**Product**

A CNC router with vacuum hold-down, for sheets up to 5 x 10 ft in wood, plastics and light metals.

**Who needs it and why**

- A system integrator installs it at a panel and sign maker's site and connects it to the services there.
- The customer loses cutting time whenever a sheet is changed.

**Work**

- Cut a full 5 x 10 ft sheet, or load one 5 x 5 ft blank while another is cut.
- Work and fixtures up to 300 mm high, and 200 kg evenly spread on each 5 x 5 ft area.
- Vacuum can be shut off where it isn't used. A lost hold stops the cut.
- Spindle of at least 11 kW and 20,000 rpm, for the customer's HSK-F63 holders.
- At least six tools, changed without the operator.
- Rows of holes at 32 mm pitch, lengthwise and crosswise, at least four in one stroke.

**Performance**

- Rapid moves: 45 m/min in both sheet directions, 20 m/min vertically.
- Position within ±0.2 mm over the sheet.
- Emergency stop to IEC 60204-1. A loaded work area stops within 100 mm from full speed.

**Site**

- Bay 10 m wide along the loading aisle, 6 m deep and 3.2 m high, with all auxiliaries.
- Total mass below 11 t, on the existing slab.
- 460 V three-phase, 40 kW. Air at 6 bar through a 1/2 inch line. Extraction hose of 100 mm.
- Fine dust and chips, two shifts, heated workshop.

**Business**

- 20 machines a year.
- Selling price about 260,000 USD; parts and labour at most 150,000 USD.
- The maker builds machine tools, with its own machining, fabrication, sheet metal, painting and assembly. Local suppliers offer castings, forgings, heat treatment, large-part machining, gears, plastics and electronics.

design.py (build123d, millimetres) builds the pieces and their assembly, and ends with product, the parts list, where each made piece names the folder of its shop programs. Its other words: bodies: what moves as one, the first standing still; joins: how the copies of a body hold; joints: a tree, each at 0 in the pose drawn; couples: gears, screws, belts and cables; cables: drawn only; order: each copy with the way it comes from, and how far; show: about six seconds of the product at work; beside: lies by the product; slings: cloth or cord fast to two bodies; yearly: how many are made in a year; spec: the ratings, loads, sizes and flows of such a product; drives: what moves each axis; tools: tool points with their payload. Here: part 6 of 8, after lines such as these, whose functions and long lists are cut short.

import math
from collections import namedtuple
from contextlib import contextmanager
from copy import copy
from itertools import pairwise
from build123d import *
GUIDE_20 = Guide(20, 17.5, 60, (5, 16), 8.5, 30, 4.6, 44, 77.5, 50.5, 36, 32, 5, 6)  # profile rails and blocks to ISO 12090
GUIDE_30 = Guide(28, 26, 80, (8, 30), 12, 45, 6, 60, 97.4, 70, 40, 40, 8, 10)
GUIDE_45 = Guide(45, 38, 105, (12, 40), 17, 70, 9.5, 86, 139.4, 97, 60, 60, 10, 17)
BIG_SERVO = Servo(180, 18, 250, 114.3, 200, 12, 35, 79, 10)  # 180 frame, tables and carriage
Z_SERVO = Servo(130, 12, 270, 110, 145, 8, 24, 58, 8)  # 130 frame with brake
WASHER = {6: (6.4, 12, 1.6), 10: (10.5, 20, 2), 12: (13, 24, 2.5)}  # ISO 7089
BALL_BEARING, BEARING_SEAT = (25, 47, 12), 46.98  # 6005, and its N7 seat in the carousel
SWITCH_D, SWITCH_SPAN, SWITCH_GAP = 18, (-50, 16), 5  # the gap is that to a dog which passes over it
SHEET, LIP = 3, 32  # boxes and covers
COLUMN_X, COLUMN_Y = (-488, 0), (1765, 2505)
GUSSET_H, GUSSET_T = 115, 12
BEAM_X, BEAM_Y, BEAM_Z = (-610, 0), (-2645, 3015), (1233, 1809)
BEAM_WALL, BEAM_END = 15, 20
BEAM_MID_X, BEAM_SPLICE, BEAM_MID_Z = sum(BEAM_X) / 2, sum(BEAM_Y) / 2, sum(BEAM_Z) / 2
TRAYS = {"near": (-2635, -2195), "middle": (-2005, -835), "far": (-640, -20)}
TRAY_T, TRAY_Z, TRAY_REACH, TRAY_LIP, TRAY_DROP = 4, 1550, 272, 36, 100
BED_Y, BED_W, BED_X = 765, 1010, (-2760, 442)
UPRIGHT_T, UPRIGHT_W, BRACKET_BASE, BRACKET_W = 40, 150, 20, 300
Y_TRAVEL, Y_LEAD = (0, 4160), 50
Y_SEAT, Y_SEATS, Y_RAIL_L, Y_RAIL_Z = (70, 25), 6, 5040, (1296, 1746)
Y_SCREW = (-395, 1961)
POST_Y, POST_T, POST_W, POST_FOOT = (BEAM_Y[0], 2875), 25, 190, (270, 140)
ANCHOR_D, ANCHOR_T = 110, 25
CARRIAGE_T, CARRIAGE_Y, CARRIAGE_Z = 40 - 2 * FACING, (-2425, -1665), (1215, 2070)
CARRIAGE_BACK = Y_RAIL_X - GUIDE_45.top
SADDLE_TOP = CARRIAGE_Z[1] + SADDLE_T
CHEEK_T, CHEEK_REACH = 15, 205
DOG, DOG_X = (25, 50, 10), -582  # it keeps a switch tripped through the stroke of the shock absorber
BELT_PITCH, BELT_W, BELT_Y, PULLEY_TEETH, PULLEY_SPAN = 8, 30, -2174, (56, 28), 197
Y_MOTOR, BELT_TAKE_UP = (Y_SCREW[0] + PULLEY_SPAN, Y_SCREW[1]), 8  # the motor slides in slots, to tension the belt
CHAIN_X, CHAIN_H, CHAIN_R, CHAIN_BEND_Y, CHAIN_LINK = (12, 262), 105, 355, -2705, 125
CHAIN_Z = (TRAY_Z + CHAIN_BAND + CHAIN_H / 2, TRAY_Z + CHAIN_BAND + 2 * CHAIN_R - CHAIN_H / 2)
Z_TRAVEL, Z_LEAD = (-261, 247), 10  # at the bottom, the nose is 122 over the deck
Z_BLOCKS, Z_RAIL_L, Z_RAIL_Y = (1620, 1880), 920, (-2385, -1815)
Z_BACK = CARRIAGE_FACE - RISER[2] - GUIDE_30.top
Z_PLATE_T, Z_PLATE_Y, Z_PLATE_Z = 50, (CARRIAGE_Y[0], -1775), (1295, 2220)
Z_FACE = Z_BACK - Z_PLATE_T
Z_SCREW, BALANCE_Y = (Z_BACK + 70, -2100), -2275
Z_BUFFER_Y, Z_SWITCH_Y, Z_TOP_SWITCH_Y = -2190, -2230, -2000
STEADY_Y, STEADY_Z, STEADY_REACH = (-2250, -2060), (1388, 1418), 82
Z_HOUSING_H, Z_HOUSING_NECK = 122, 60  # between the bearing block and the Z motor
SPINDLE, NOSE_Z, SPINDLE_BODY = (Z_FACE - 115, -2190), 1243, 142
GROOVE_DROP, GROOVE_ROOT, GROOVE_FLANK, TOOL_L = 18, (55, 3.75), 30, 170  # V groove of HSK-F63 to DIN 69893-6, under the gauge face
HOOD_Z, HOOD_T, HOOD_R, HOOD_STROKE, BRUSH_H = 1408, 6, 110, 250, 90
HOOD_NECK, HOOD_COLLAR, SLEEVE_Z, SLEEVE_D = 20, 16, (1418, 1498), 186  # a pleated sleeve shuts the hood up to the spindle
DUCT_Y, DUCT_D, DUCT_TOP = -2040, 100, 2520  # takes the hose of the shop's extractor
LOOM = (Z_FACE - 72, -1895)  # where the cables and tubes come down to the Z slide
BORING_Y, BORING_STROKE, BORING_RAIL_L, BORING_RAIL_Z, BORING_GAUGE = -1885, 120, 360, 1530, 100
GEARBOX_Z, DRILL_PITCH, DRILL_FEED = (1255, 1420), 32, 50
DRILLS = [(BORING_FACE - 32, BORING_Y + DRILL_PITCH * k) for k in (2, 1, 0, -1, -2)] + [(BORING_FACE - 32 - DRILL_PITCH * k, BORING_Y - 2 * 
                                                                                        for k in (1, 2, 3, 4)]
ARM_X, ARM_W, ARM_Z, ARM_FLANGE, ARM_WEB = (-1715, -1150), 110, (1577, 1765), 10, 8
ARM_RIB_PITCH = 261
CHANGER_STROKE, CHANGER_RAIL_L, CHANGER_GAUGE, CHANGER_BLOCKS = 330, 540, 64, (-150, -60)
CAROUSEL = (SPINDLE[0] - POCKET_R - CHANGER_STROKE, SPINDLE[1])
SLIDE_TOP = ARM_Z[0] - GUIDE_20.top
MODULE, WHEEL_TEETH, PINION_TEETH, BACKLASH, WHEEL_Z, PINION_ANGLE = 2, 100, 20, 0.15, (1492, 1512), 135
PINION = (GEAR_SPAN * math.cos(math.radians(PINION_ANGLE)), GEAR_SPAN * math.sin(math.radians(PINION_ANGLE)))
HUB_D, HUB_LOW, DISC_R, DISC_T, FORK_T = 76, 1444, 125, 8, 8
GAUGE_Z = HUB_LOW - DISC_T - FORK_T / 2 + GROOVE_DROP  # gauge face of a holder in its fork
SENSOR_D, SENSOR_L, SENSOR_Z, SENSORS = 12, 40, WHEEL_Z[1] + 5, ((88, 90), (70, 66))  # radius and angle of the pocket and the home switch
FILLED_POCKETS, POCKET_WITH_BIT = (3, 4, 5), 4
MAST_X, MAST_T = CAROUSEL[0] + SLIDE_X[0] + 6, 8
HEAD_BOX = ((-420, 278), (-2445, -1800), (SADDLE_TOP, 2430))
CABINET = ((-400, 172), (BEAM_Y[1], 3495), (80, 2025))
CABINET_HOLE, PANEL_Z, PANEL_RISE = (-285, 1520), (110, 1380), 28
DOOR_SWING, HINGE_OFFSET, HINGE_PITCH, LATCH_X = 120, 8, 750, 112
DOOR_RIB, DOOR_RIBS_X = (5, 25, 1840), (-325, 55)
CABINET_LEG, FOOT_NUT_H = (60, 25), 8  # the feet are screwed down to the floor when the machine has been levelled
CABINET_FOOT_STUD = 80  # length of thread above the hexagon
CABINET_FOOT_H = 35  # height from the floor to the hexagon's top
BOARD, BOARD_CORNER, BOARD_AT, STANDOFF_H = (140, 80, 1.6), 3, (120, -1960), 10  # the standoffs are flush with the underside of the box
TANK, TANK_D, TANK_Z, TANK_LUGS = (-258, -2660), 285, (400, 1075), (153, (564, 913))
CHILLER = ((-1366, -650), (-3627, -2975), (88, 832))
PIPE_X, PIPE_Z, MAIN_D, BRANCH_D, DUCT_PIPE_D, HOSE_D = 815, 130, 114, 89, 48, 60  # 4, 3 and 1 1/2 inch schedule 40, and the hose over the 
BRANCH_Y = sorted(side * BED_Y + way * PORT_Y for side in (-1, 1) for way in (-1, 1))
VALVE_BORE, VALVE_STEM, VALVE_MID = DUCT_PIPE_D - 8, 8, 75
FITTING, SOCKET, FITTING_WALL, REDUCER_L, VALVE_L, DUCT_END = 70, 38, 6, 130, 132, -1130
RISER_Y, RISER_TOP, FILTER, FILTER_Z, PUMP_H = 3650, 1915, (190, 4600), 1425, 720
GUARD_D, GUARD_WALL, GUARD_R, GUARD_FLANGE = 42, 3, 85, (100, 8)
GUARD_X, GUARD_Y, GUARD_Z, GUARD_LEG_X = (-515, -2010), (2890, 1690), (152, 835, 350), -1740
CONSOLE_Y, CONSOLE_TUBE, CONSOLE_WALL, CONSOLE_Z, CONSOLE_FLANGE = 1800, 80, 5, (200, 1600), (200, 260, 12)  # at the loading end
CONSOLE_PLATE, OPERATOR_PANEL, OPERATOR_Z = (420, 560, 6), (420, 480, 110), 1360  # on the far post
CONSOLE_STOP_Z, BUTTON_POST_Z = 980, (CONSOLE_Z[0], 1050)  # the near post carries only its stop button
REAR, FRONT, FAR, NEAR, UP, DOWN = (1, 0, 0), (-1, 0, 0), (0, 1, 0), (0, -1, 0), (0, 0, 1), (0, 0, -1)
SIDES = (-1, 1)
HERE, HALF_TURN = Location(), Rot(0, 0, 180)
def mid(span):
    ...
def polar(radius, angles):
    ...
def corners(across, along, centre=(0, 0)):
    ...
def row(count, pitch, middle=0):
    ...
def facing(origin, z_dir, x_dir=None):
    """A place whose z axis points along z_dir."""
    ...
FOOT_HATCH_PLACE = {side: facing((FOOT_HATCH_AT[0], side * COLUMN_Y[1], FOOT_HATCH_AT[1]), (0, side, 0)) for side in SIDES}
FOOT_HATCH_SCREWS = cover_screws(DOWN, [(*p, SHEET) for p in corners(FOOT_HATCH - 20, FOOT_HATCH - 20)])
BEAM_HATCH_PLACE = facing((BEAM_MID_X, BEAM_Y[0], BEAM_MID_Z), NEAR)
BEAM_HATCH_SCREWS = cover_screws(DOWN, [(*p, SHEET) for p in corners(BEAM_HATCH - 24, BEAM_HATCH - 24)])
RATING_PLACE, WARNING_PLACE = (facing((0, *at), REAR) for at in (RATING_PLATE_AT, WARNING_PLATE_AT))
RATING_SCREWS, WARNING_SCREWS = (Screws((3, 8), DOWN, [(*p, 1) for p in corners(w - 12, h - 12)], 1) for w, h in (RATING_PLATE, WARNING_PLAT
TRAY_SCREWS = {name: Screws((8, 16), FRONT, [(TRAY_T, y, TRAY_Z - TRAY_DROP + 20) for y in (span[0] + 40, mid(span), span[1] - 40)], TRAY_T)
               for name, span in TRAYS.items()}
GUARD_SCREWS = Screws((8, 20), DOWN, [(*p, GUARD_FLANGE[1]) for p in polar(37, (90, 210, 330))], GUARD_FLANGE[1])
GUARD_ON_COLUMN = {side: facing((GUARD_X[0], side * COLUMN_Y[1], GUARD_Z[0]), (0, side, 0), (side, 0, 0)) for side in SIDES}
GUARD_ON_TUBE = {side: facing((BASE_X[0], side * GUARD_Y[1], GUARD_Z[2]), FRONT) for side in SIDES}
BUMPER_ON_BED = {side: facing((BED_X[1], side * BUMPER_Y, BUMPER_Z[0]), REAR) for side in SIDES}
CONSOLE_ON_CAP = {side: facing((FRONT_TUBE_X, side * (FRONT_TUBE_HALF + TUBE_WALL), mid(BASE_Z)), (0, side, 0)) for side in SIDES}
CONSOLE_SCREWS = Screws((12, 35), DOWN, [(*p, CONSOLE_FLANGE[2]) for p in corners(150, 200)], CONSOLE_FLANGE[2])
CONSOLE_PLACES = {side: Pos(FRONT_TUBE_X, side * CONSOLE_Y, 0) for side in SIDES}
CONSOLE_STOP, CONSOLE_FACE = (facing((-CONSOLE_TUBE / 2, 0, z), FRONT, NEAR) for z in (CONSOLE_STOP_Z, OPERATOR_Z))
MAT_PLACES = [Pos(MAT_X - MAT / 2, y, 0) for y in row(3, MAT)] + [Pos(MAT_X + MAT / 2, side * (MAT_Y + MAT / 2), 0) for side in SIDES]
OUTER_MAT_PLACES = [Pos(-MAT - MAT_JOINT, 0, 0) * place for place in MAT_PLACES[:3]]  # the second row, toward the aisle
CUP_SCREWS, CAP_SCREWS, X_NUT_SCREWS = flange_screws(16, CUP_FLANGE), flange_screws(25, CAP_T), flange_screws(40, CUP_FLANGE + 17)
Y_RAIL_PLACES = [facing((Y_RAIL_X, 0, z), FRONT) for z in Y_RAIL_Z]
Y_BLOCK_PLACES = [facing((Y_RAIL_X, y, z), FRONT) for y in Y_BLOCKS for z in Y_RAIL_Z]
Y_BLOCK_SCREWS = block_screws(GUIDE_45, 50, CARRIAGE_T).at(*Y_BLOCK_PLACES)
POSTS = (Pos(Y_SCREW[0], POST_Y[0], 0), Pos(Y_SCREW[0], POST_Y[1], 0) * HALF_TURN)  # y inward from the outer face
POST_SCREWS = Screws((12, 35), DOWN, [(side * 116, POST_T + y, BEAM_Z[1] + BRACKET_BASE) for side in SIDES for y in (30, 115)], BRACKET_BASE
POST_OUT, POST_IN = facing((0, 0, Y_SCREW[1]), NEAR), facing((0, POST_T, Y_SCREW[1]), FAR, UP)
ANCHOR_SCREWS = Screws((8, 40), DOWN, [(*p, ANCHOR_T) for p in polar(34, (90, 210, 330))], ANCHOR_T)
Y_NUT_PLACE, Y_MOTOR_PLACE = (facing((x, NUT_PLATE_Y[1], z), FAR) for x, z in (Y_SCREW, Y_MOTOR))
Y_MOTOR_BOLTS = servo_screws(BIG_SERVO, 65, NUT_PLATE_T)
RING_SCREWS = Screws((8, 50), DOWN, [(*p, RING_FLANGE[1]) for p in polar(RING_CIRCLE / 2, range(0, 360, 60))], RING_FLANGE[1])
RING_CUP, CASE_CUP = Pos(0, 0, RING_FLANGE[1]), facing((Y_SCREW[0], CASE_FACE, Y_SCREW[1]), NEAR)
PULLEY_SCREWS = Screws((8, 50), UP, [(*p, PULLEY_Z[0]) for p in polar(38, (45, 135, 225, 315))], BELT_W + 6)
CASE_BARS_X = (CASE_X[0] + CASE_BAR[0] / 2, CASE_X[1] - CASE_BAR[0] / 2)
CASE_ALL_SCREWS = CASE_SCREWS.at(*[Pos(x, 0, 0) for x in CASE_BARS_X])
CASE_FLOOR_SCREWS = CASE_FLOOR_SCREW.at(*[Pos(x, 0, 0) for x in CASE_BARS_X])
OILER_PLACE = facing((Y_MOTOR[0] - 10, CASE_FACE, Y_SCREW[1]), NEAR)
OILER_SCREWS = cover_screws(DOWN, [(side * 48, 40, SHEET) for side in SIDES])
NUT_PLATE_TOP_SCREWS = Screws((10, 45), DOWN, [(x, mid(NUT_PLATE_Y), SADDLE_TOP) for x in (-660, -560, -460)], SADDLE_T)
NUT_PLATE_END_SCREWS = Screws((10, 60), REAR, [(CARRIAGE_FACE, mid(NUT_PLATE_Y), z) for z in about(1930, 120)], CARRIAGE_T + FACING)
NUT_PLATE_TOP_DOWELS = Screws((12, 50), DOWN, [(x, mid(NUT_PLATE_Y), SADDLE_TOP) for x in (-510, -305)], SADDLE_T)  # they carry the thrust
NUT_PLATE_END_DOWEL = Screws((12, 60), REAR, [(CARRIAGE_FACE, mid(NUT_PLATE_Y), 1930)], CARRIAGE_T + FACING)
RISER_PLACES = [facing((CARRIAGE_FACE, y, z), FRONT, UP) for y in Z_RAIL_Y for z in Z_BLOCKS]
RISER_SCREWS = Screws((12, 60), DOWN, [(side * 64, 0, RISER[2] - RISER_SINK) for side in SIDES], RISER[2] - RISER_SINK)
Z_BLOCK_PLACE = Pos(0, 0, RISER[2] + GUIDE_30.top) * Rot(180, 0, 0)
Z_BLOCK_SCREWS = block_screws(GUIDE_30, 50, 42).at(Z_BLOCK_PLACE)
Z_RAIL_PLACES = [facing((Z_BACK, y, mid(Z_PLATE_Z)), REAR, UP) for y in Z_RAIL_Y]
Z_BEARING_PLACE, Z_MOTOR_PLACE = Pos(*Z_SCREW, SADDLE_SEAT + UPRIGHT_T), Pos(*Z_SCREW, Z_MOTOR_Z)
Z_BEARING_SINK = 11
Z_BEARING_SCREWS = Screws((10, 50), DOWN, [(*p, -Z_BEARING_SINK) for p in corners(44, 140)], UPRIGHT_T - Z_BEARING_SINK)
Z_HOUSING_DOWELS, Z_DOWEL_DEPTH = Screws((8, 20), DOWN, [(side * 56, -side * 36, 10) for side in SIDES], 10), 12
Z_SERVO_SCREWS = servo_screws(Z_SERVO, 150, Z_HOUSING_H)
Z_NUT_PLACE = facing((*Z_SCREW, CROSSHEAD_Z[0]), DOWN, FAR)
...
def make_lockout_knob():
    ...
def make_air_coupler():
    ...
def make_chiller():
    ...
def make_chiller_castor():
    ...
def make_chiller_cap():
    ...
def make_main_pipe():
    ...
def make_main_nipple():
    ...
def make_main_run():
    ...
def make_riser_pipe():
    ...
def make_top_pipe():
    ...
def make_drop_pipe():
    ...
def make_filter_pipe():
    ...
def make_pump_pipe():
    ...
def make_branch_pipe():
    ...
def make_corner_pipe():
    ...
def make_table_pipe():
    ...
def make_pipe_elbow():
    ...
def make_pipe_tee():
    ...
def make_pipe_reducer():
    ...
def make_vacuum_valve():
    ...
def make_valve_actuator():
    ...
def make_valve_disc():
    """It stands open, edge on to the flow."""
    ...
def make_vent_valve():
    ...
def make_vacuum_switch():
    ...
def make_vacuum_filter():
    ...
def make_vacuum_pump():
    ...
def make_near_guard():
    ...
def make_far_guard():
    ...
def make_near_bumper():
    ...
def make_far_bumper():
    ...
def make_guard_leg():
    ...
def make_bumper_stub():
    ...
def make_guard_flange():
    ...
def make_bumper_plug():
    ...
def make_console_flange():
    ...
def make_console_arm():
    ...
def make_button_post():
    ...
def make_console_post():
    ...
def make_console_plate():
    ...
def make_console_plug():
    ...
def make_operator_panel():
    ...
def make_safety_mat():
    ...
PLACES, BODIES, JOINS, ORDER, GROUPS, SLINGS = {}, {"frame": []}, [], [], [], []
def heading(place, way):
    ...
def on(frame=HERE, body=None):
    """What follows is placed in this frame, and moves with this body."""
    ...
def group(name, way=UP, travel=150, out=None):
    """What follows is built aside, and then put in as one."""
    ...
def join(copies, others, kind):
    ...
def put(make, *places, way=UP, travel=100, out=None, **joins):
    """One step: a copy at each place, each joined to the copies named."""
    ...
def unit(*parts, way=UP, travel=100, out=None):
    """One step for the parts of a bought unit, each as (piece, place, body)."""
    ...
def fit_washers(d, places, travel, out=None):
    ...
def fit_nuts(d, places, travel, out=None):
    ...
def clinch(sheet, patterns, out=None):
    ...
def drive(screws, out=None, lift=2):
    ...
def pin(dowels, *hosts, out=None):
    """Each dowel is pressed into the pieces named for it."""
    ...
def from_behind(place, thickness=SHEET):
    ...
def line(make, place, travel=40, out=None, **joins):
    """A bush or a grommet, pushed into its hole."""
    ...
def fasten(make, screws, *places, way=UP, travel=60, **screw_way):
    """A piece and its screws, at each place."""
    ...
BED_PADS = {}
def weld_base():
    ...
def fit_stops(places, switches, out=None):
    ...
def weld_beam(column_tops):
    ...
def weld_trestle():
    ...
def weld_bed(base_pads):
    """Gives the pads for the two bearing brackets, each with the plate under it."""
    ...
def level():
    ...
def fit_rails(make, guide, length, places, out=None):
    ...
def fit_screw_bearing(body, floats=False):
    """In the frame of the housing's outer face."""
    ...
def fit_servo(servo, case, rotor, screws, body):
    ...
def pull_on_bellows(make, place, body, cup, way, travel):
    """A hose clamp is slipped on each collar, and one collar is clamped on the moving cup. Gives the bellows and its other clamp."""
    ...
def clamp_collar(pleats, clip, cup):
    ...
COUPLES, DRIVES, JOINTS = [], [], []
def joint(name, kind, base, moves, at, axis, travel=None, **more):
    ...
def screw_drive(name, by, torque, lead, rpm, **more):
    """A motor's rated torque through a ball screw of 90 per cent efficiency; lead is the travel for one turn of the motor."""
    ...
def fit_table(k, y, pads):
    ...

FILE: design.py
def build_carriage_drive():
    with group("carriage drive"):
        screw, ring, nut = unit((make_beam_screw, POSTS[0] * POST_OUT), (make_nut_bearing_ring, Y_NUT_PLACE, "carriage"),
                                (make_driven_nut, Y_NUT_PLACE, "driven nut"))
        with on(body="carriage"):
            nut_plate = put(make_nut_plate, way=NEAR, travel=650)
            with on(Y_NUT_PLACE):
                drive(RING_SCREWS)
                far_cup = fasten(make_bellows_cup, CUP_SCREWS, RING_CUP, travel=5100)
            with on(Y_MOTOR_PLACE):
                motor = fit_servo(BIG_SERVO, make_carriage_motor, make_carriage_motor_rotor, Y_MOTOR_BOLTS, "carriage motor")
                fit_washers(BIG_SERVO.screw, Y_MOTOR_BOLTS.behind(), 25)
                fit_nuts(BIG_SERVO.screw, Y_MOTOR_BOLTS.behind(WASHER[BIG_SERVO.screw][2]), 25)
                with on(body="carriage motor"):
                    pinion = put(make_motor_pulley, way=DOWN)
                    put(make_set_screw, PULLEY_SET_PLACE, way=REAR, travel=20)
            belt = put(make_belt, Y_NUT_PLACE, way=NEAR, travel=600)
            with on(body="driven nut"):
                wheel = fasten(make_nut_pulley, PULLEY_SCREWS, Y_NUT_PLACE, way=DOWN, travel=600)
            put(make_belt_case_bar, *[Pos(x, 0, 0) for x in CASE_BARS_X], way=NEAR)
            fasten(make_belt_case_plate, CASE_ALL_SCREWS, way=NEAR, travel=550)
            fasten(make_belt_case_floor, CASE_FLOOR_SCREWS, way=DOWN)
            near_cup = fasten(make_bellows_cup, CUP_SCREWS, CASE_CUP, travel=500)
            fasten(make_oiler, OILER_SCREWS, OILER_PLACE)
        for post, cup, make, name, way in zip(POSTS, (near_cup, far_cup), (make_short_beam_bellows, make_long_beam_bellows), ("short beam", "long beam"),
                                              (NEAR, FAR)):
            collar = pull_on_bellows(make, facing((Y_SCREW[0], BELLOWS[name][0], Y_SCREW[1]), FAR), "carriage", cup, way, 5100)
            with on(post):
                with group("screw post", NEAR):
                    foot = put(make_post_foot)
                    plate = put(make_screw_post, way=NEAR, weld=foot)
                    put(make_post_gusset, *[Pos(side * (POST_W / 2 - GUSSET_T), POST_T, BEAM_Z[1] + BRACKET_BASE) * Rot(0, 0, 90) for side in SIDES],
                        weld=[foot, plate])
                    clamp_collar(*collar, fasten(make_bellows_cup, CUP_SCREWS, POST_IN))
                with on(POST_OUT):
                    fasten(make_screw_anchor, ANCHOR_SCREWS)
                    put(make_lock_nut, Pos(0, 0, ANCHOR_T))
    drive(POST_SCREWS.at(*POSTS))
    for name, at in (("driven nut", Y_SCREW), ("carriage motor", Y_MOTOR)):
        joint(name, "hinge", "carriage", name, (at[0], BELT_Y, at[1]), FAR)
    COUPLES.append({"follows": "driven nut", "drive": "carriage", "ratio": 360 / Y_LEAD, "between": [nut, screw], "unit": True})
    COUPLES.append({"follows": "carriage motor", "drive": "driven nut", "between": [pinion, wheel], "belt": belt})
    screw_drive("carriage", motor, 19, Y_LEAD * PULLEY_TEETH[1] / PULLEY_TEETH[0], 2000)
    return nut_plate


def build_z_drive():
    block = fasten(make_z_bearing_block, Z_BEARING_SCREWS, Z_BEARING_PLACE, lift=Z_BEARING_SINK + 2)
    put(make_limit_switch, Z_SWITCHES[1], way=DOWN, travel=5 - SWITCH_SPAN[0])
    put(make_buffer, facing((Z_SCREW[0], Z_BUFFER_Y, CARRIAGE_Z[1]), DOWN), way=DOWN, travel=25)
    with group("z screw", DOWN, 170):
        screw, nut = unit((make_z_screw, Z_BEARING_PLACE, "z screw"), (make_z_nut, Z_NUT_PLACE, "z slide"))
        with on(body="z slide"):
            put(make_crosshead, travel=520)
            drive(Z_NUT_SCREWS.at(Z_NUT_PLACE))
    with on(Z_BEARING_PLACE):
        fit_screw_bearing("z screw")
        pin(Z_HOUSING_DOWELS, block, block)
        with on(body="z screw"):
            hub = put(make_z_coupling, clamp=screw)
        put(make_z_motor_housing, travel=Z_HOUSING_H)
    with on(Z_MOTOR_PLACE):
        motor = fit_servo(Z_SERVO, make_z_motor, make_z_motor_rotor, Z_SERVO_SCREWS, "z screw")
    join(hub, motor[1], "clamp")
    with on(Z_BEARING_PLACE, "z screw"):
        drive(clamp_screws(*Z_COUPLING), (0, 100, 0))
    spot = Pos(*Z_SCREW, STEADY_Z[1] - BALL_BEARING[2])
    inner, _ = unit((make_ball_bearing_inner, spot, "z screw"), (make_ball_bearing_outer, spot), way=DOWN, travel=30)
    join(inner, screw, "press")
    with group("steady", DOWN, 30):
        put(make_steady_block)
        put(make_buffer, Pos(Z_SCREW[0], Z_BUFFER_Y, STEADY_Z[1]), travel=25)
        put(make_limit_switch, Z_SWITCHES[0], travel=5 - SWITCH_SPAN[0])
    drive(STEADY_SCREWS)
    with on(BALANCE_PLACE):
        with group("balance cylinder", travel=400):
            unit((make_balance_cylinder,), (make_balance_rod, HERE, "z slide"))
            put(make_balance_regulator, BALANCE_PORT, way=REAR, travel=20)
        drive(BALANCE_SCREWS)
    joint("z screw", "hinge", "carriage", "z screw", (*Z_SCREW, SADDLE_TOP), UP)
    COUPLES.append({"follows": "z screw", "drive": "z slide", "ratio": -360 / Z_LEAD, "between": [screw, nut], "unit": True})
    screw_drive("z slide", motor, 12, Z_LEAD, 2500, brake=True)


def fit_carriage():
    joint("carriage", "slide", "frame", "carriage", (CARRIAGE_BACK, mid(CARRIAGE_Y), BEAM_MID_Z), FAR, Y_TRAVEL)
    fit_stops(Y_STOPS, Y_SWITCHES)
    fit_rails(make_beam_rail, GUIDE_45, Y_RAIL_L, Y_RAIL_PLACES)
    with on(body="carriage"):
        put(make_carriage_block, *Y_BLOCK_PLACES, way=FAR, travel=5000)
    nut_plate = build_carriage_drive()
    with on(body="carriage"):
        with group("carriage", (-1, 0, 1), 250):
            plate = put(make_carriage_plate)
            saddle = put(make_saddle, weld=plate)
            for y, side in zip(CARRIAGE_Y, SIDES):
                cheek = put(make_carriage_cheek, Pos(0, y - side * CHEEK_T / 2, 0), way=DOWN, weld=[plate, saddle])
                put(make_switch_dog, Pos(0, y - side * (CHEEK_T + DOG[1] / 2), 0), way=DOWN, weld=cheek)
            build_z_drive()
        for screws in (Y_BLOCK_SCREWS, NUT_PLATE_TOP_SCREWS, NUT_PLATE_END_SCREWS):
            drive(screws)
        pin(NUT_PLATE_TOP_DOWELS, *[[saddle, nut_plate]] * 2)
        pin(NUT_PLATE_END_DOWEL, [plate, nut_plate])
        for place in RISER_PLACES:
            with on(place):
                with group("riser"):
                    put(make_riser)
                    put(make_z_block, Z_BLOCK_PLACE)
                    drive(Z_BLOCK_SCREWS)
                drive(RISER_SCREWS)


def load_holder(way=DOWN, with_bit=True):
    if not with_bit:
        return put(make_tool_holder, way=way, travel=60)
    with group("tool", way, 60):
        holder = put(make_tool_holder)
        put(make_router_bit, way=DOWN, travel=50, press=holder)  # the collet's nut closes it on the shank
    return holder


def air_drive(name, by, bore, rod_d, speed, **more):
    """The pull of a cylinder at the regulators' 5.5 bar, and at the supply's 6."""
    area = math.pi / 4 * (bore**2 - rod_d**2)
    DRIVES.append({"joint": name, "by": by, "rated": round(0.55 * area), "peak": round(0.6 * area), "speed": speed, **more})

def fit_boring_block():
    with on(body="boring slide"):
        with group("boring slide", DOWN, 400):
            put(make_boring_plate)
            put(make_small_block, *BORING_BLOCK_PLACES, way=REAR)
            drive(BORING_BLOCK_SCREWS)
            spots = {k: Pos(*p, GEARBOX_Z[0]) for k, p in enumerate(DRILLS, 1)}
            case, *inside = unit((make_boring_block,),
                                 *[(make_right_drill_gear if k % 2 else make_left_drill_gear, spot, f"drill {k}") for k, spot in spots.items()],
                                 *[(make_right_drill_spindle if k % 2 else make_left_drill_spindle, spot, f"drill feed {k}") for k, spot in spots.items()],
                                 way=FRONT)
            gears, spindles = inside[:len(spots)], inside[len(spots):]
            drive(GEARBOX_SCREWS)
            for (k, spot), gear, spindle in zip(spots.items(), gears, spindles):
                with on(spot, f"drill feed {k}"):
                    put(make_dowel_drill if k % 2 else make_left_dowel_drill, way=DOWN, travel=30)
                    put(make_set_screw, DRILL_SET_PLACE, way=heading(DRILL_SET_PLACE, UP), travel=10)
                joint(f"drill {k}", "hinge", "boring slide", f"drill {k}", spot.position, DOWN)
                joint(f"drill feed {k}", "slide", f"drill {k}", f"drill feed {k}", spot.position, DOWN, (0, DRILL_FEED))
                air_drive(f"drill feed {k}", [gear, spindle], PISTON_D, 0, 400)
                if k > 1:
                    COUPLES.append({"follows": f"drill {k}", "drive": f"drill {k - 1}", "ratio": -1, "between": [gear, gears[k - 2]]})
    with group("boring cylinder", travel=40):
        put(make_cylinder_shelf)
        with on(BORING_CYLINDER_PLACE):
            cylinder = unit((make_boring_cylinder,), (make_boring_cylinder_rod, HERE, "boring slide"))
            drive(BORING_CYLINDER_SCREWS)
    drive(SHELF_SCREWS)
    joint("boring slide", "slide", "z slide", "boring slide", (*BORING_ROD, BORING_RAIL_Z), DOWN, (0, BORING_STROKE))
    air_drive("boring slide", cylinder, 40, 16, 300, brake=True)
    DRIVES.append({"joint": "drill 1", "by": [case, gears[0]], "rated": 4, "peak": 9, "speed": 4500 * 6})


def fit_z_slide():
    joint("z slide", "slide", "carriage", "z slide", (Z_BACK, SPINDLE[1], mid(Z_BLOCKS)), UP, Z_TRAVEL)
    with group("z slide", travel=900):
        put(make_z_plate)
        fit_rails(make_z_rail, GUIDE_30, Z_RAIL_L, Z_RAIL_PLACES)
        fit_rails(make_boring_rail, GUIDE_20, BORING_RAIL_L, BORING_RAIL_PLACES)
        fit_boring_block()
    drive(CROSSHEAD_SCREWS)
    put(make_spindle_spacer, way=FRONT)
    nose = Pos(*SPINDLE, NOSE_Z)
    spindle = unit((make_spindle,), (make_spindle_shaft, nose, "spindle"), way=FRONT)
    drive(SPINDLE_SCREWS)
    lifter = unit((make_hood_cylinder,), (make_hood_cylinder_rods, HERE, "hood"), way=FRONT)
    drive(LIFTER_SCREWS)
    with on(body="hood"):
        with group("hood", DOWN, 300):
            plate = put(make_hood_plate)
            put(make_dust_duct, Pos(*DUCT, 0), weld=plate)
            neck = put(make_hood_neck, Pos(*SPINDLE, HOOD_Z + HOOD_T), weld=plate)
            fasten(make_hood_brush, BRUSH_SCREWS, way=DOWN)
            with group("hood sleeve"), on(Pos(*SPINDLE, 0), "z slide"):
                sleeve = put(make_hood_sleeve, Pos(0, 0, SLEEVE_Z[0]))
                clips = [unit((make_hood_clamp, facing((0, 0, z), (0, 0, -side), FRONT), body), way=(0, 0, side), travel=20)[0]
                         for z, side, body in zip(SLEEVE_Z, SIDES, ("hood", "z slide"))]
        drive(HOOD_SCREWS)
    SLINGS.append([sleeve, "z slide", "hood"])
    for clip, collar in zip(clips, (neck, spindle[0])):
        clamp_collar(sleeve, clip, collar)
    over_duct = DUCT_TOP - Z_PLATE_Z[1] + 30
    with group("slide bracket", travel=over_duct):
        bracket = put(make_slide_bracket)
        put(make_slide_bracket_gusset, facing((Z_FACE, Z_PLATE_Y[0] + SHEET, Z_PLATE_Z[1]), DOWN, FRONT), way=DOWN, weld=bracket)
    drive(SLIDE_BRACKET_SCREWS)
    for centre in (DUCT, LOOM):
        line(make_large_bush, Pos(*centre, Z_PLATE_Z[1] + SHEET), over_duct, snap=bracket)
    with on(nose, "spindle"):
        join(load_holder(), spindle[1], "press")  # the drawbar's springs and jaws pull the taper home, and air lets it go
    joint("spindle", "hinge", "z slide", "spindle", nose.position, DOWN)
    joint("hood", "slide", "z slide", "hood", (*LIFTER_RODS[1], LIFTER_LOW), DOWN, (0, HOOD_STROKE))
    DRIVES.append({"joint": "spindle", "by": spindle, "rated": 10.3, "peak": 14, "speed": 24000 * 6})
    air_drive("hood", lifter, 25, 12, 300)


def hang_chain(make, make_end, ends, screws, bodies, way, outs=(None, None)):
    with on(body=bodies[0]):
        copies = unit((make,), *[(make_end, end, body) for end, body in zip(ends, bodies)], way=way, travel=60)
    for end, body, out in zip(ends, bodies, outs):
        with on(end, body):
            drive(screws, out, 40 if out else 2)
    SLINGS.append([copies[0], *bodies])
    join(copies[0], copies[1:], "snap")


def build_carousel():
    """In the frame of the carousel's axis."""
    put(make_changer_slide)
    put(make_small_block, *CHANGER_BLOCK_PLACES)
    drive(CHANGER_BLOCK_SCREWS)
    fasten(make_carousel_axle, AXLE_SCREWS, way=DOWN)
    mesh = Pos(*PINION, 0) * Rot(0, 0, 180 / PINION_TEETH)
    motor = unit((make_carousel_motor,), (make_carousel_motor_shaft, mesh, "pinion"))
    drive(GEARMOTOR_SCREWS)
    with group("carousel cover", DOWN):
        put(make_carousel_rim, way=DOWN, weld=put(make_carousel_cover))
    drive(CAROUSEL_COVER_SCREWS)
    put(make_pocket_switch, *[Pos(*p, SLIDE_TOP) for p in SENSORS_AT], travel=SENSOR_L)
    with on(mesh, "pinion"):
        pinion = put(make_carousel_pinion, way=DOWN, travel=30)
        put(make_pinion_washer, Pos(0, 0, WHEEL_Z[0] - PINION_WASHER[2]), way=DOWN, travel=10)
        drive(PINION_SCREW)
    with on(body="carousel"):
        with group("carousel hub", DOWN):
            wheel = put(make_carousel_gear)
            drive(FLAGS)
            for z, way in ((WHEEL_Z[1] - BALL_BEARING[2], UP), (HUB_LOW, DOWN)):
                if way == DOWN:
                    unit((make_bearing_spacer, HERE, "changer"), way=DOWN, travel=60)
                _, outer = unit((make_ball_bearing_inner, Pos(0, 0, z), "changer"), (make_ball_bearing_outer, Pos(0, 0, z)), way=way, travel=20)
                join(outer, wheel, "press")  # the outer rings turn under the load, so theirs is the tight fit
    fasten(make_bearing_retainer, RETAINER_SCREW, way=DOWN)
    with on(body="carousel"):
        with group("tool disc", DOWN):
            put(make_carousel_disc)
            forks = fasten(make_tool_fork, FORK_SCREWS, *FORK_PLACES, way=DOWN)
            for k in FILLED_POCKETS:
                with on(FORK_PLACES[k] * Pos(0, 0, FORK_T / 2 + GROOVE_DROP)):
                    join(load_holder(REAR, k == POCKET_WITH_BIT), forks[k], "snap")
        drive(DISC_SCREWS)
    joint("carousel", "hinge", "changer", "carousel", (*CAROUSEL, HUB_LOW), UP)
    joint("pinion", "hinge", "changer", "pinion", (CAROUSEL[0] + PINION[0], CAROUSEL[1] + PINION[1], WHEEL_Z[0]), UP)
    ratio = WHEEL_TEETH / PINION_TEETH
    COUPLES.append({"follows": "pinion", "drive": "carousel", "ratio": -ratio, "between": [pinion, wheel]})
    DRIVES.append({"joint": "carousel", "by": motor, "rated": round(7 * ratio * 0.95), "peak": 60, "speed": 40 * 6 / ratio, "brake": True})


def fit_changer():
    axis = Pos(*CAROUSEL, 0)
    with group("changer arm", FRONT):
        bottom = put(make_arm_bottom)
        web = put(make_arm_web, weld=bottom)
        ribs = put(make_arm_rib, *[Pos(ARM_X[0] + ARM_WEB / 2 + k * ARM_RIB_PITCH, 0, 0) for k in range(3)], weld=[bottom, web])
        put(make_arm_top, weld=[web, *ribs])
        cross = put(make_boom_cross_tube, way=FAR, weld=web)
        put(make_boom_cap, way=FAR, weld=cross)
        put(make_boom_flange, way=REAR, weld=put(make_boom_tube, way=REAR, weld=cross))
        fit_rails(make_changer_rail, GUIDE_20, CHANGER_RAIL_L, CHANGER_RAIL_PLACES)
    drive(BOOM_SCREWS)
    with group("small chain tray"):
        anchor = put(make_chain_anchor, weld=put(make_small_chain_tray))
        line(make_grommet, from_behind(SMALL_CHAIN_ENDS[0], MAST_T), 15, press=anchor)
    drive(SMALL_TRAY_SCREWS)
    cylinder = unit((make_changer_cylinder, RODLESS_PLACE), (make_changer_piston, axis, "changer"))
    drive(RODLESS_SCREWS.at(RODLESS_PLACE))
    with on(axis, "changer"):
        with group("carousel", FRONT, 300):
            build_carousel()
        with group("changer driver", FRONT, 250):
            driver = put(make_changer_driver)
            mast = put(make_chain_mast, axis.inverse(), weld=driver)
            line(make_grommet, axis.inverse() * from_behind(SMALL_CHAIN_ENDS[1], MAST_T), 15, press=mast)
        drive(DRIVER_FOOT_SCREWS)
        drive(DRIVER_TOP_SCREWS)
    hang_chain(make_changer_chain, make_changer_chain_end, SMALL_CHAIN_ENDS, SMALL_CHAIN_SCREWS, ("carriage", "changer"), NEAR)
    # The changer comes in only with the Z slide at its height; at the end of the stroke the empty fork springs onto the holder in the spindle.
    joint("changer", "slide", "carriage", "changer", (*CAROUSEL, SLIDE_TOP), REAR, (0, CHANGER_STROKE), after={"z slide": CHANGE_HEIGHT})
    air_drive("changer", cylinder, 25, 0, 400)


CHANGE_HEIGHT = GAUGE_Z - NOSE_Z


def weld_box(box, shell, ends, patterns=()):
    """Its clinch nuts go in while the ends are open."""
    wall = put(shell, box.place)
    clinch(wall, [box.screws.at(box.place), *patterns], Vector(heading(box.place, FAR)) * box.length)
    return wall, [put(make, box.end_place(side), way=heading(box.place, (0, side, 0)), weld=wall) for make, side in zip(ends, SIDES)]


def lay_lug(place=HERE, out=None):
    put(make_toothed_washer, place, travel=60, out=out)
    put(make_earth_lug, place * Pos(0, 0, TOOTHED_WASHER[2]), travel=60, out=out)


def fit_earth(name, sheet, out=None):
    """The paint is masked round each stud."""
    with on(EARTH[name]):
        put(make_earth_stud, way=DOWN, travel=20, press=sheet)
        lay_lug(Pos(0, 0, SHEET), out)
        fit_nuts(6, [Pos(0, 0, SHEET + LUG_STACK)], 60, out)


def fit_glands(places, out):
    way = heading(places[0], UP)
    put(make_gland, *places, way=way, travel=20)
    put(make_gland_nut, *[place * Pos(0, 0, -SHEET - 6) for place in places], way=[-v for v in way], travel=40, out=out)


def fit_service_unit(place, head, *fittings):
    """Its bowl hangs below, and a knob stands on top."""
    with on(place):
        unit((head,), *[(make, facing((0, 0, SERVICE_OUT), way)) for make, way in zip(fittings, (NEAR, FAR))], travel=20)
        drive(SERVICE_SCREWS)


def fit_stop_station(place):
    with on(place):
        unit((make_stop_station,), (make_stop_button,))
        drive(lug_screws(STOP_BUTTON_SIZE))


def hang_door():
    """Only a key opens it."""
    with group("cabinet door", FRONT, 20, (0, 80, 0)), on(body="door"):
        door = put(make_cabinet_door)
        put(make_door_rib, *[Pos(x, 0, 0) for x in DOOR_RIBS_X], way=NEAR, weld=door)
        clinch(door, [*unit_screws([AIR_INLET]), HINGE_DOOR_SCREWS.at(*HINGES)])
        fit_earth("door", door)
        put(make_door_gasket, way=NEAR, glue=door)
        fasten(make_inlet_grille, lug_screws(AIR_INLET[0]), AIR_INLET[1])
        for k, place in enumerate(LATCHES, 1):
            with on(place):
                latch = unit((make_latch_body,), (make_latch_cam, HERE, f"latch {k}"), way=DOWN, travel=40)
                drive(LATCH_SCREWS)
            joint(f"latch {k}", "hinge", "door", f"latch {k}", place.position, FAR, (0, 90), holds_by=latch)
    for place in HINGES:
        with on(place):
            unit((make_hinge_body,), (make_hinge_leaf, HERE, "door"), way=(-1, 1, 0))
            drive(HINGE_WALL_SCREWS)
            with on(body="door"):
                drive(HINGE_DOOR_SCREWS)
    joint("door", "hinge", "frame", "door", HINGES[1].position, UP, (0, DOOR_SWING), holds_by="hand",
          after={f"latch {k}": 90 for k, _ in enumerate(LATCHES, 1)})


def fit_cabinet():
    with group("cabinet", FAR):
        wall, (floor, roof) = weld_box(MAINS, make_cabinet, (make_cabinet_floor, make_cabinet_roof), [*unit_screws(ON_CABINET), HINGE_WALL_SCREWS.at(*HINGES)])
        open_side = (0, MAINS.depth, 0)
        clinch(roof, unit_screws(ROOF_UNITS.values()), (2 * LIP, MAINS.depth, 0))
        with group("cabinet panel", FAR, 520):
            panel = put(make_cabinet_panel)
            clinch(panel, unit_screws(ON_PANEL))
        join(panel, wall, "weld")
        for z, side, end in zip(CABINET[2], SIDES, (floor, roof)):
            put(make_cabinet_sill, Pos(0, 0, z - side * (LIP + SHEET) / 2), way=FAR, weld=end)
        put(make_cabinet_leg, *[Pos(*p, 0) for p in CABINET_LEGS], way=DOWN, weld=floor)
        fit_earth("cabinet", wall, open_side)
        bush = put(make_large_bush, CABINET_BUSHES[0], travel=60, out=open_side, snap=floor)
        line(make_floor_cable_seal, CABINET_BUSHES[0], 60, open_side, press=bush)
        for (_, place), sheet in (*[(fitted, wall) for fitted in ON_CABINET], (ROOF_UNITS["Braking resistor"], roof)):
            line(make_large_grommet, from_behind(place), 80, open_side, press=sheet)
        for p in CABINET_LEGS:
            with group("cabinet foot", DOWN, CABINET_FOOT_STUD), on(Pos(*p, 0)):
                unit(*[(make, Pos(0, 0, CABINET_FOOT_H)) for make in (make_cabinet_foot_stud, make_cabinet_foot_base)])
                put(make_cabinet_foot_nut, Pos(0, 0, CABINET[2][0] - CABINET_LEG[1] - FOOT_NUT_H), travel=CABINET_FOOT_STUD)
    drive(CABINET_SCREWS)
    line(make_beam_cable_seal, CABINET_BUSHES[1], 520, press=put(make_large_bush, CABINET_BUSHES[1], way=FAR, travel=520, snap=wall))
    for make in (make_servo_amplifier, make_spindle_inverter, make_control_unit, make_power_supply, make_drive_contactor, make_safety_relay, make_main_breaker,
                 make_pump_starter, make_motor_starter, make_branch_fuses, make_earth_bar):
        fasten(make, lug_screws(MODULES[name_of(make)]), *MODULE_PLACES[name_of(make)], travel=500)
    for make in (make_disconnect_switch, make_transformer, make_cabinet_fan, make_braking_resistor):
        size, place = {**SIDE_UNITS, **ROOF_UNITS}[name_of(make)]
        fasten(make, lug_screws(size), place)
    for place in STOP_BUTTONS:
        fit_stop_station(place)
    hang_door()
    with on(FRAME_EARTH):
        lay_lug()
        drive(FRAME_EARTH_SCREW)


def fit_head_box():
    with group("head box"):
        floor, (_, back) = weld_box(HEAD, make_head_box, (make_head_box_front, make_head_box_back))
        clinch(back, [SPARE_SCREWS["head"]], (0, 0, HEAD.depth))
        drive(SPARE_SCREWS["head"])
        put(make_board_standoff, *[BOARD_PLACE * Pos(*p, -STANDOFF_H) for p in BOARD_HOLES], way=DOWN, travel=15, press=floor)
        fit_earth("head", floor, (0, 0, HEAD.depth))
        for glands in (HEAD_GLANDS, TUBE_GLANDS):
            fit_glands(glands, (0, -60, 200))
    drive(HEAD_BOX_SCREWS)
    line(make_cable_bush, Pos(*HEAD_HOLE, SADDLE_TOP + SHEET), 380, snap=floor)
    for make in (make_valve_terminal, make_terminal_strip, make_carousel_driver):
        size, place = HEAD_UNITS[name_of(make)]
        fasten(make, lug_screws(size, 2 * SHEET), place, travel=340)
    fasten(make_valve_board, BOARD_SCREWS, BOARD_PLACE, travel=330)


def fit_boxes():
    for name, make in zip(TRAYS, (make_near_chain_tray, make_middle_chain_tray, make_far_chain_tray)):
        with group("chain tray", REAR):
            tray = put(make)
            put(make_tray_gusset, *[Pos(0, y - side * TRAY_T, 0) for y, side in zip(TRAYS[name], SIDES)], way=DOWN, weld=tray)
        drive(TRAY_SCREWS[name])
    with group("junction box", REAR):
        wall, _ = weld_box(JUNCTION, make_junction_box, [make_junction_box_end] * 2)
        fit_earth("junction", wall, (JUNCTION.depth, 0, 0))
    drive(JUNCTION_SCREWS)
    line(make_large_bush, facing((SHEET, *JUNCTION_HOLE), REAR), 60, (JUNCTION.depth, 100, 0), snap=wall)
    fasten(make_chain_plugs, lug_screws(CHAIN_PLUGS[0], 2 * SHEET), CHAIN_PLUGS[1], travel=300)
    with group("air box", REAR):
        wall, _ = weld_box(AIR, make_air_box, [make_air_box_end] * 2, AIR_FACE_SCREWS)
    for screws in (AIR_BOX_SCREWS, SPARE_SCREWS["air"], SPARE_SCREWS["column"]):
        drive(screws)
    line(make_large_bush, facing((SHEET, *AIR_HOLE), REAR), 400, snap=wall)
    fit_glands(AIR_GLANDS, (200, 0, 0))
    fasten(make_air_monitor, lug_screws(AIR_MONITOR[0], 2 * SHEET), AIR_MONITOR[1], travel=400)
    with on(body="carriage"):
        fit_head_box()
    hang_chain(make_beam_chain, make_beam_chain_end, CHAIN_ENDS, CHAIN_SCREWS, ("frame", "carriage"), UP, ((300, 0, 0), (0, 0, 300)))
    line(make_grommet, from_behind(STOP_BUTTONS[0], BEAM_WALL), 290, (0, -100, 270), press="Near front web-1")  # through the beam's hatch
    line(make_coolant_bush, facing((COOLANT_HOLE[0], -COLUMN_Y[1], COOLANT_HOLE[1]), NEAR), snap="Near column face-1")
    fit_cabinet()
    for box, cover, body in ((JUNCTION, make_junction_box_cover, "frame"), (AIR, make_air_box_cover, "frame"), (HEAD, make_head_box_cover, "carriage")):
        with on(box.place, body):
            fasten(cover, box.screws)
    fasten(make_beam_cover, BEAM_HATCH_SCREWS, BEAM_HATCH_PLACE)
    fasten(make_foot_cover, FOOT_HATCH_SCREWS, *FOOT_HATCH_PLACE.values())
    fasten(make_rating_plate, RATING_SCREWS, RATING_PLACE)
    fasten(make_warning_plate, WARNING_SCREWS, WARNING_PLACE)

def fit_air():
    fasten(make_lockout_bracket, LOCKOUT_FOOT_SCREWS, way=NEAR)
    with on(LOCKOUT_PLACE):
        unit((make_lockout_valve,), (make_lockout_knob, facing((0, 0, INLET[2]), FAR)), (make_air_coupler,))
        drive(LOCKOUT_SCREWS)
    fit_service_unit(MAIN_FILTER, make_filter_head, make_filter_bowl)
    put(make_air_receiver, Pos(*TANK, 0), way=NEAR)
    drive(TANK_SCREWS)
    for place in REGULATORS:
        fit_service_unit(place, make_regulator, make_regulator_bowl, make_regulator_knob)
    fit_service_unit(FINE_FILTER, make_filter_head, make_filter_bowl)
    fasten(make_outlet_block, lug_screws(OUTLET_BLOCK), *AIR_OUTLETS, travel=120)
    (x0, x1), (y0, y1), (_, top) = CHILLER
    castors = [(make_chiller_castor, Pos(*p, 0)) for p in corners(x1 - x0 - 110, y1 - y0 - 100, (mid(CHILLER[0]), mid(CHILLER[1])))]
    return unit((make_chiller,), *castors, (make_chiller_cap, Pos(x1 - 115, y1 - 85, top)), way=NEAR)


def lay(make, start, way, into, **more):
    """A pipe, cemented into the socket that it starts in."""
    return put(make, facing(start, way), way=way, travel=50, glue=into, **more)


def fit_vacuum():
    valves = []
    for k, place in enumerate(VALVE_PLACES, 1):
        with on(place):
            with group("vacuum valve", travel=1400):
                valve, actuator, disc = unit((make_vacuum_valve,), (make_valve_actuator,), (make_valve_disc, HERE, f"valve {k}"))
                lay(make_table_pipe, (0, 0, 30), DOWN, valve)
                for make, tapping in zip((make_vent_valve, make_vacuum_switch), VALVE_TAPPINGS):
                    line(make, tapping, 20)
            drive(VALVE_SCREWS)
        valves.append(valve)
        joint(f"valve {k}", "hinge", "frame", f"valve {k}", (place * Pos(0, 0, VALVE_MID)).position, UP, (0, 90))
        DRIVES.append({"joint": f"valve {k}", "by": [actuator, disc], "rated": 20, "peak": 25, "speed": 30})
    with group("vacuum main", REAR):
        last = put(make_pipe_elbow, facing((PIPE_X, BRANCH_Y[0], PIPE_Z), FAR, FRONT))
        reducer = lay(make_pipe_reducer, (PIPE_X - FITTING, BRANCH_Y[0], PIPE_Z), FRONT, last)
        join(lay(make_corner_pipe, (PIPE_X - FITTING - REDUCER_L, BRANCH_Y[0], PIPE_Z), FRONT, reducer), valves[0], "glue")
        for make, (y0, y1), valve in zip((make_main_pipe, make_main_nipple, make_main_pipe), pairwise(BRANCH_Y), valves[1:]):
            last = put(make_pipe_tee, Pos(PIPE_X, y1, PIPE_Z), way=FAR, glue=lay(make, (PIPE_X, y0 + FITTING, PIPE_Z), FAR, last))
            join(lay(make_branch_pipe, (PIPE_X - FITTING, y1, PIPE_Z), FRONT, last), valve, "glue")
        corner = Vector(PIPE_X, BRANCH_Y[-1], PIPE_Z)
        runs = ((make_main_run, FAR), (make_riser_pipe, UP), (make_top_pipe, FAR), (make_drop_pipe, DOWN), (make_filter_pipe, FRONT))
        for (make, way), (_, onto) in pairwise(runs):
            length = lay(make, corner + Vector(way) * FITTING, way, last)
            corner += Vector(way) * (PIPES[name_of(make)][2] + 2 * FITTING)
            last = put(make_pipe_elbow, facing(corner, onto, -Vector(way)), way=way, glue=length)
        last = lay(make_filter_pipe, corner + Vector(FRONT) * FITTING, FRONT, last)
    with group("vacuum pump", FRONT):
        with on(Pos(*FILTER, 0)):
            # Pump and filter have threaded ports; the PVC adapters that the pipes are cemented into are drawn as part of them
            stem = lay(make_pump_pipe, (0, 0, PUMP_H), UP, put(make_vacuum_pump))
            put(make_vacuum_filter, glue=[stem, last])


def fit_guards():
    for side, make_guard, make_bumper in zip(SIDES, (make_near_guard, make_far_guard), (make_near_bumper, make_far_bumper)):
        flanges = GUARD_ON_COLUMN[side], GUARD_ON_TUBE[side]
        with group("guard", (-1, side, 0), 40):
            tube = put(make_guard)
            for flange in flanges:
                put(make_guard_flange, flange, way=heading(flange, DOWN), weld=tube)
            with on(Pos(GUARD_LEG_X, side * GUARD_Y[0], 0)):
                put(make_guard_flange, way=DOWN, weld=put(make_guard_leg, Pos(0, 0, GUARD_FLANGE[1]), way=DOWN, weld=tube))
        for flange in flanges:
            drive(GUARD_SCREWS.at(flange), Vector(heading(flange, UP)) * 2000)
        inner, outer = (Pos(0, side * BED_Y, 0) * BUMPER_ON_BED[way] for way in (-side, side))
        with group("bumper", REAR):
            tube = put(make_bumper)
            put(make_guard_flange, inner, way=FRONT, weld=tube)
            put(make_guard_flange, outer, way=FRONT, weld=put(make_bumper_stub, outer * Pos(0, 0, GUARD_FLANGE[1]), way=FRONT, weld=tube))
            put(make_bumper_plug, Pos(bumper_path(side)[-1]), press=tube)
        drive(GUARD_SCREWS.at(inner, outer))
    put(make_rope_eye, ROPE_EYE, way=REAR, travel=20)
    fasten(make_rope_switch, lug_screws(ROPE_SWITCH[0]), ROPE_SWITCH[1])


def fit_loading_end():
    """A stop button on each side of the tables, the operator's panel, and the mats, which it gives."""
    mats = [put(make_safety_mat, place, travel=30) for place in MAT_PLACES + OUTER_MAT_PLACES]
    for side, make, span in zip(SIDES, (make_button_post, make_console_post), (BUTTON_POST_Z, CONSOLE_Z)):
        with group("console", (0, side, 0)):
            with on(CONSOLE_ON_CAP[side]):
                arm = put(make_console_arm, weld=put(make_console_flange))
            with on(CONSOLE_PLACES[side]):
                post = put(make, way=(0, side, 0), weld=arm)
                if side > 0:
                    put(make_console_plate, CONSOLE_FACE, way=FRONT, weld=post)
                    fasten(make_operator_panel, lug_screws(OPERATOR_PANEL), CONSOLE_FACE * Pos(0, 0, CONSOLE_PLATE[2]))
                for z, way in zip(span, (DOWN, UP)):
                    line(make_console_plug, facing((0, 0, z), way), press=post)
                fit_stop_station(CONSOLE_STOP)
        drive(CONSOLE_SCREWS.at(CONSOLE_ON_CAP[side]))
    return mats


weld_beam(weld_base())
weld_trestle()
level()
BRACKET_PADS = {}
for bed_side in SIDES:
    with on(Pos(0, bed_side * BED_Y, 0)):
        BRACKET_PADS[bed_side] = weld_bed(BED_PADS[bed_side])
for bed_number, bed_side in enumerate(SIDES, 1):
    with on(Pos(0, bed_side * BED_Y, 0)):
        fit_table(bed_number, bed_side * BED_Y, BRACKET_PADS[bed_side])
fit_carriage()
with on(body="z slide"):
    fit_z_slide()
with on(body="carriage"):
    fit_changer()
fit_boxes()
CHILLER_PARTS = fit_air()
fit_vacuum()
fit_guards()
MATS = fit_loading_end()


# ---------------------------------------------------------------- cables and hoses
CABLES = []
POWER, SIGNAL, RED_HOSE, GREY_HOSE, PALE_HOSE, AIR_TUBE, SUCTION = (
    "black rubber", "#33363a plastic", "#7d2733 plastic", "#8f8d86 plastic", "#d9d6c4 plastic", "#c9b45a plastic", "#5d7a2c plastic")
EARTH_WIRE = "#8fae2a plastic"
LANES = row(12, 13.5)  # side by side in the beam's chain
PLUGGED_LANES = [*LANES[:7], LANES[11]]


def laid(body, points, bend=45):
    """Straight runs with rounded corners."""
    points = [Vector(p) for p in points]
    stations = []
    for k, (a, b) in enumerate(pairwise(points)):
        way, lead = (b - a).normalized(), min(bend, 0.48 * (b - a).length)
        stations += [(a + way * lead * (k > 0), way), (b - way * lead * (k < len(points) - 2), way)]
    return [[body, [round(v, 1) for v in point], [round(v, 3) for v in way]] for point, way in stations]


def hung(body, points):
    """A smooth curve through the points."""
    points = [Vector(p) for p in points]
    ways = [(points[min(k + 1, len(points) - 1)] - point).normalized() + (point - points[max(k - 1, 0)]).normalized() if 0 < k < len(points) - 1 else
            (points[1] - point if k == 0 else point - points[-2]) for k, point in enumerate(points)]
    return [[body, [round(v, 1) for v in point], [round(v, 3) for v in way.normalized()]] for point, way in zip(points, ways)]


def cable(d, finish, *runs):
    CABLES.append({"d": d, "finish": finish, "through": [station for run in runs for station in run]})


def point(place, *at):
    return (place * Pos(*at)).position


def terminal(name, k=0, across=0, side=1):
    _, high, deep = MODULES[name]
    return point(MODULE_PLACES[name][k], across, side * (high / 2 - 20), deep + 12)


def sockets(servo, place):
    """For power and for the encoder: a point behind the plug, and the socket."""
    return [[point(place * socket, 0, 0, z) for z in (PLUG_L + 45, 0)] for socket in socket_places(servo)]


LOOM_Y = CABINET[1][1] - 150  # the plane in which the cabinet's wiring runs


def into_beam(start, u, v):
    """From a terminal to the inside of the beam, in a lane u across and v up."""
    x, z = CABINET_HOLE[0] + u, CABINET_HOLE[1] + v
    return [start, (start.X, LOOM_Y + u + v, start.Z), (x, LOOM_Y + u + v, z - 120), (x, LOOM_Y + u + v, z)], x, z


def into_junction_box(lead, u, v):
    y, last = JUNCTION_HOLE[0] + u, Vector(lead[-1])
    return [*lead, (last.X, y, last.Z), (20, y, JUNCTION_HOLE[1] + v)]


def along_chain(lead, lane):
    """From the junction box through the chain into the carriage box."""
    x, radius = mid(CHAIN_X) + lane, (CHAIN_Z[1] - CHAIN_Z[0]) / 2
    turn_round = [["carriage", [x, CHAIN_BEND_Y + round(radius * a, 1), round(mid(CHAIN_Z) + radius * b, 1)], [0, round(b, 3), round(-a, 3)]]
                  for a, b in polar(1, range(240, 89, -30))]
    return laid("frame", [*lead, (x, CHAIN_BEND_Y, CHAIN_Z[0])]) + turn_round, [(x, HEAD_BOX[1][0], CHAIN_Z[1])]


def through_chain(lead, u, v, lane):
    """A hose, from the inside of the beam."""
    x, lead = mid(CHAIN_X) + lane, into_junction_box(lead, u, v)
    return along_chain([*lead, (x, *lead[-1][1:]), (x, lead[-1][1] + 40, CHAIN_Z[0])], lane)


def plugged(d, finish, start, u, v, way):
    """Lays a fixed cable from the cabinet to one way of the chain's plugs, and gives the start of the flexing one."""
    (size, place), lane = CHAIN_PLUGS, PLUGGED_LANES[way]
    fixed, flexing = ([point(place, side * 12, row(len(PLUGGED_LANES), 17)[way], size[2] + z) for z in (0, 60 + 20 * side)] for side in SIDES)
    lead = into_junction_box(into_beam(start, u, v)[0], u, v)
    cable(d, finish, laid("frame", [*lead, (fixed[1].X, *lead[-1][1:]), *fixed[::-1]]))
    return along_chain([*flexing, (mid(CHAIN_X) + lane, JUNCTION_HOLE[0] + 50, CHAIN_Z[0])], lane)


def to_gland(entry, k):
    gland, x = HEAD_GLANDS[k].position, entry[0][0]
    return [*entry, (x, gland.Y, CHAIN_Z[1]), (x - 120, gland.Y, gland.Z), (gland.X - 70, gland.Y, gland.Z)]


def slide_loop(k, port, past_duct=True):
    """A free loop from a gland to the bush on the Z plate, and on from under it to a port that faces up."""
    ((u, v),), top = polar(30, [360 * k / 12]), Z_PLATE_Z[1]
    x, y, z = LOOM[0] + u, LOOM[1] + v, top - 72 - 12 * k
    behind_duct = [(Z_FACE - 28, DUCT_Y + side * 80, z) for side in (1, -1)] * past_duct
    return [["carriage", [-680, round(y, 1), top + 460], [-0.6, 0, 0.8]]] + laid("z slide", [(x, y, top + 200), (x, y, z), *behind_duct, (*port[:2], z), port], 40)


def spindle_port(angle):
    (u, v), = polar(34, [angle])
    return SPINDLE[0] + u, SPINDLE[1] + v, SPINDLE_Z[4]


def on_unit(name, *at):
    return point(HEAD_UNITS[name][1], *at)


def out_through(gland, start, lead):
    """From a unit in the carriage box, which it leaves in the direction of lead."""
    return [start, start + Vector(lead), point(gland, 0, 0, -60), point(gland, 0, 0, 70)]


def lug(place):
    """A point in line with a lug's barrel, and its mouth."""
    return [point(place, LUG_END[0] + reach, 0, TOOTHED_WASHER[2] + LUG_END[2]) for reach in (40, 0)]


def earth_lug(name):
    return lug(EARTH[name] * Pos(0, 0, SHEET))


def along_boom(shift):
    y = mid(BOOM_Y) + shift
    return [(-560, y, SADDLE_TOP + 60), (-830, y, SADDLE_TOP + 60), (-830, y, BOOM_Z[1] + 8), (ARM_X[1] + 12 + shift, y, BOOM_Z[1] + 8)]
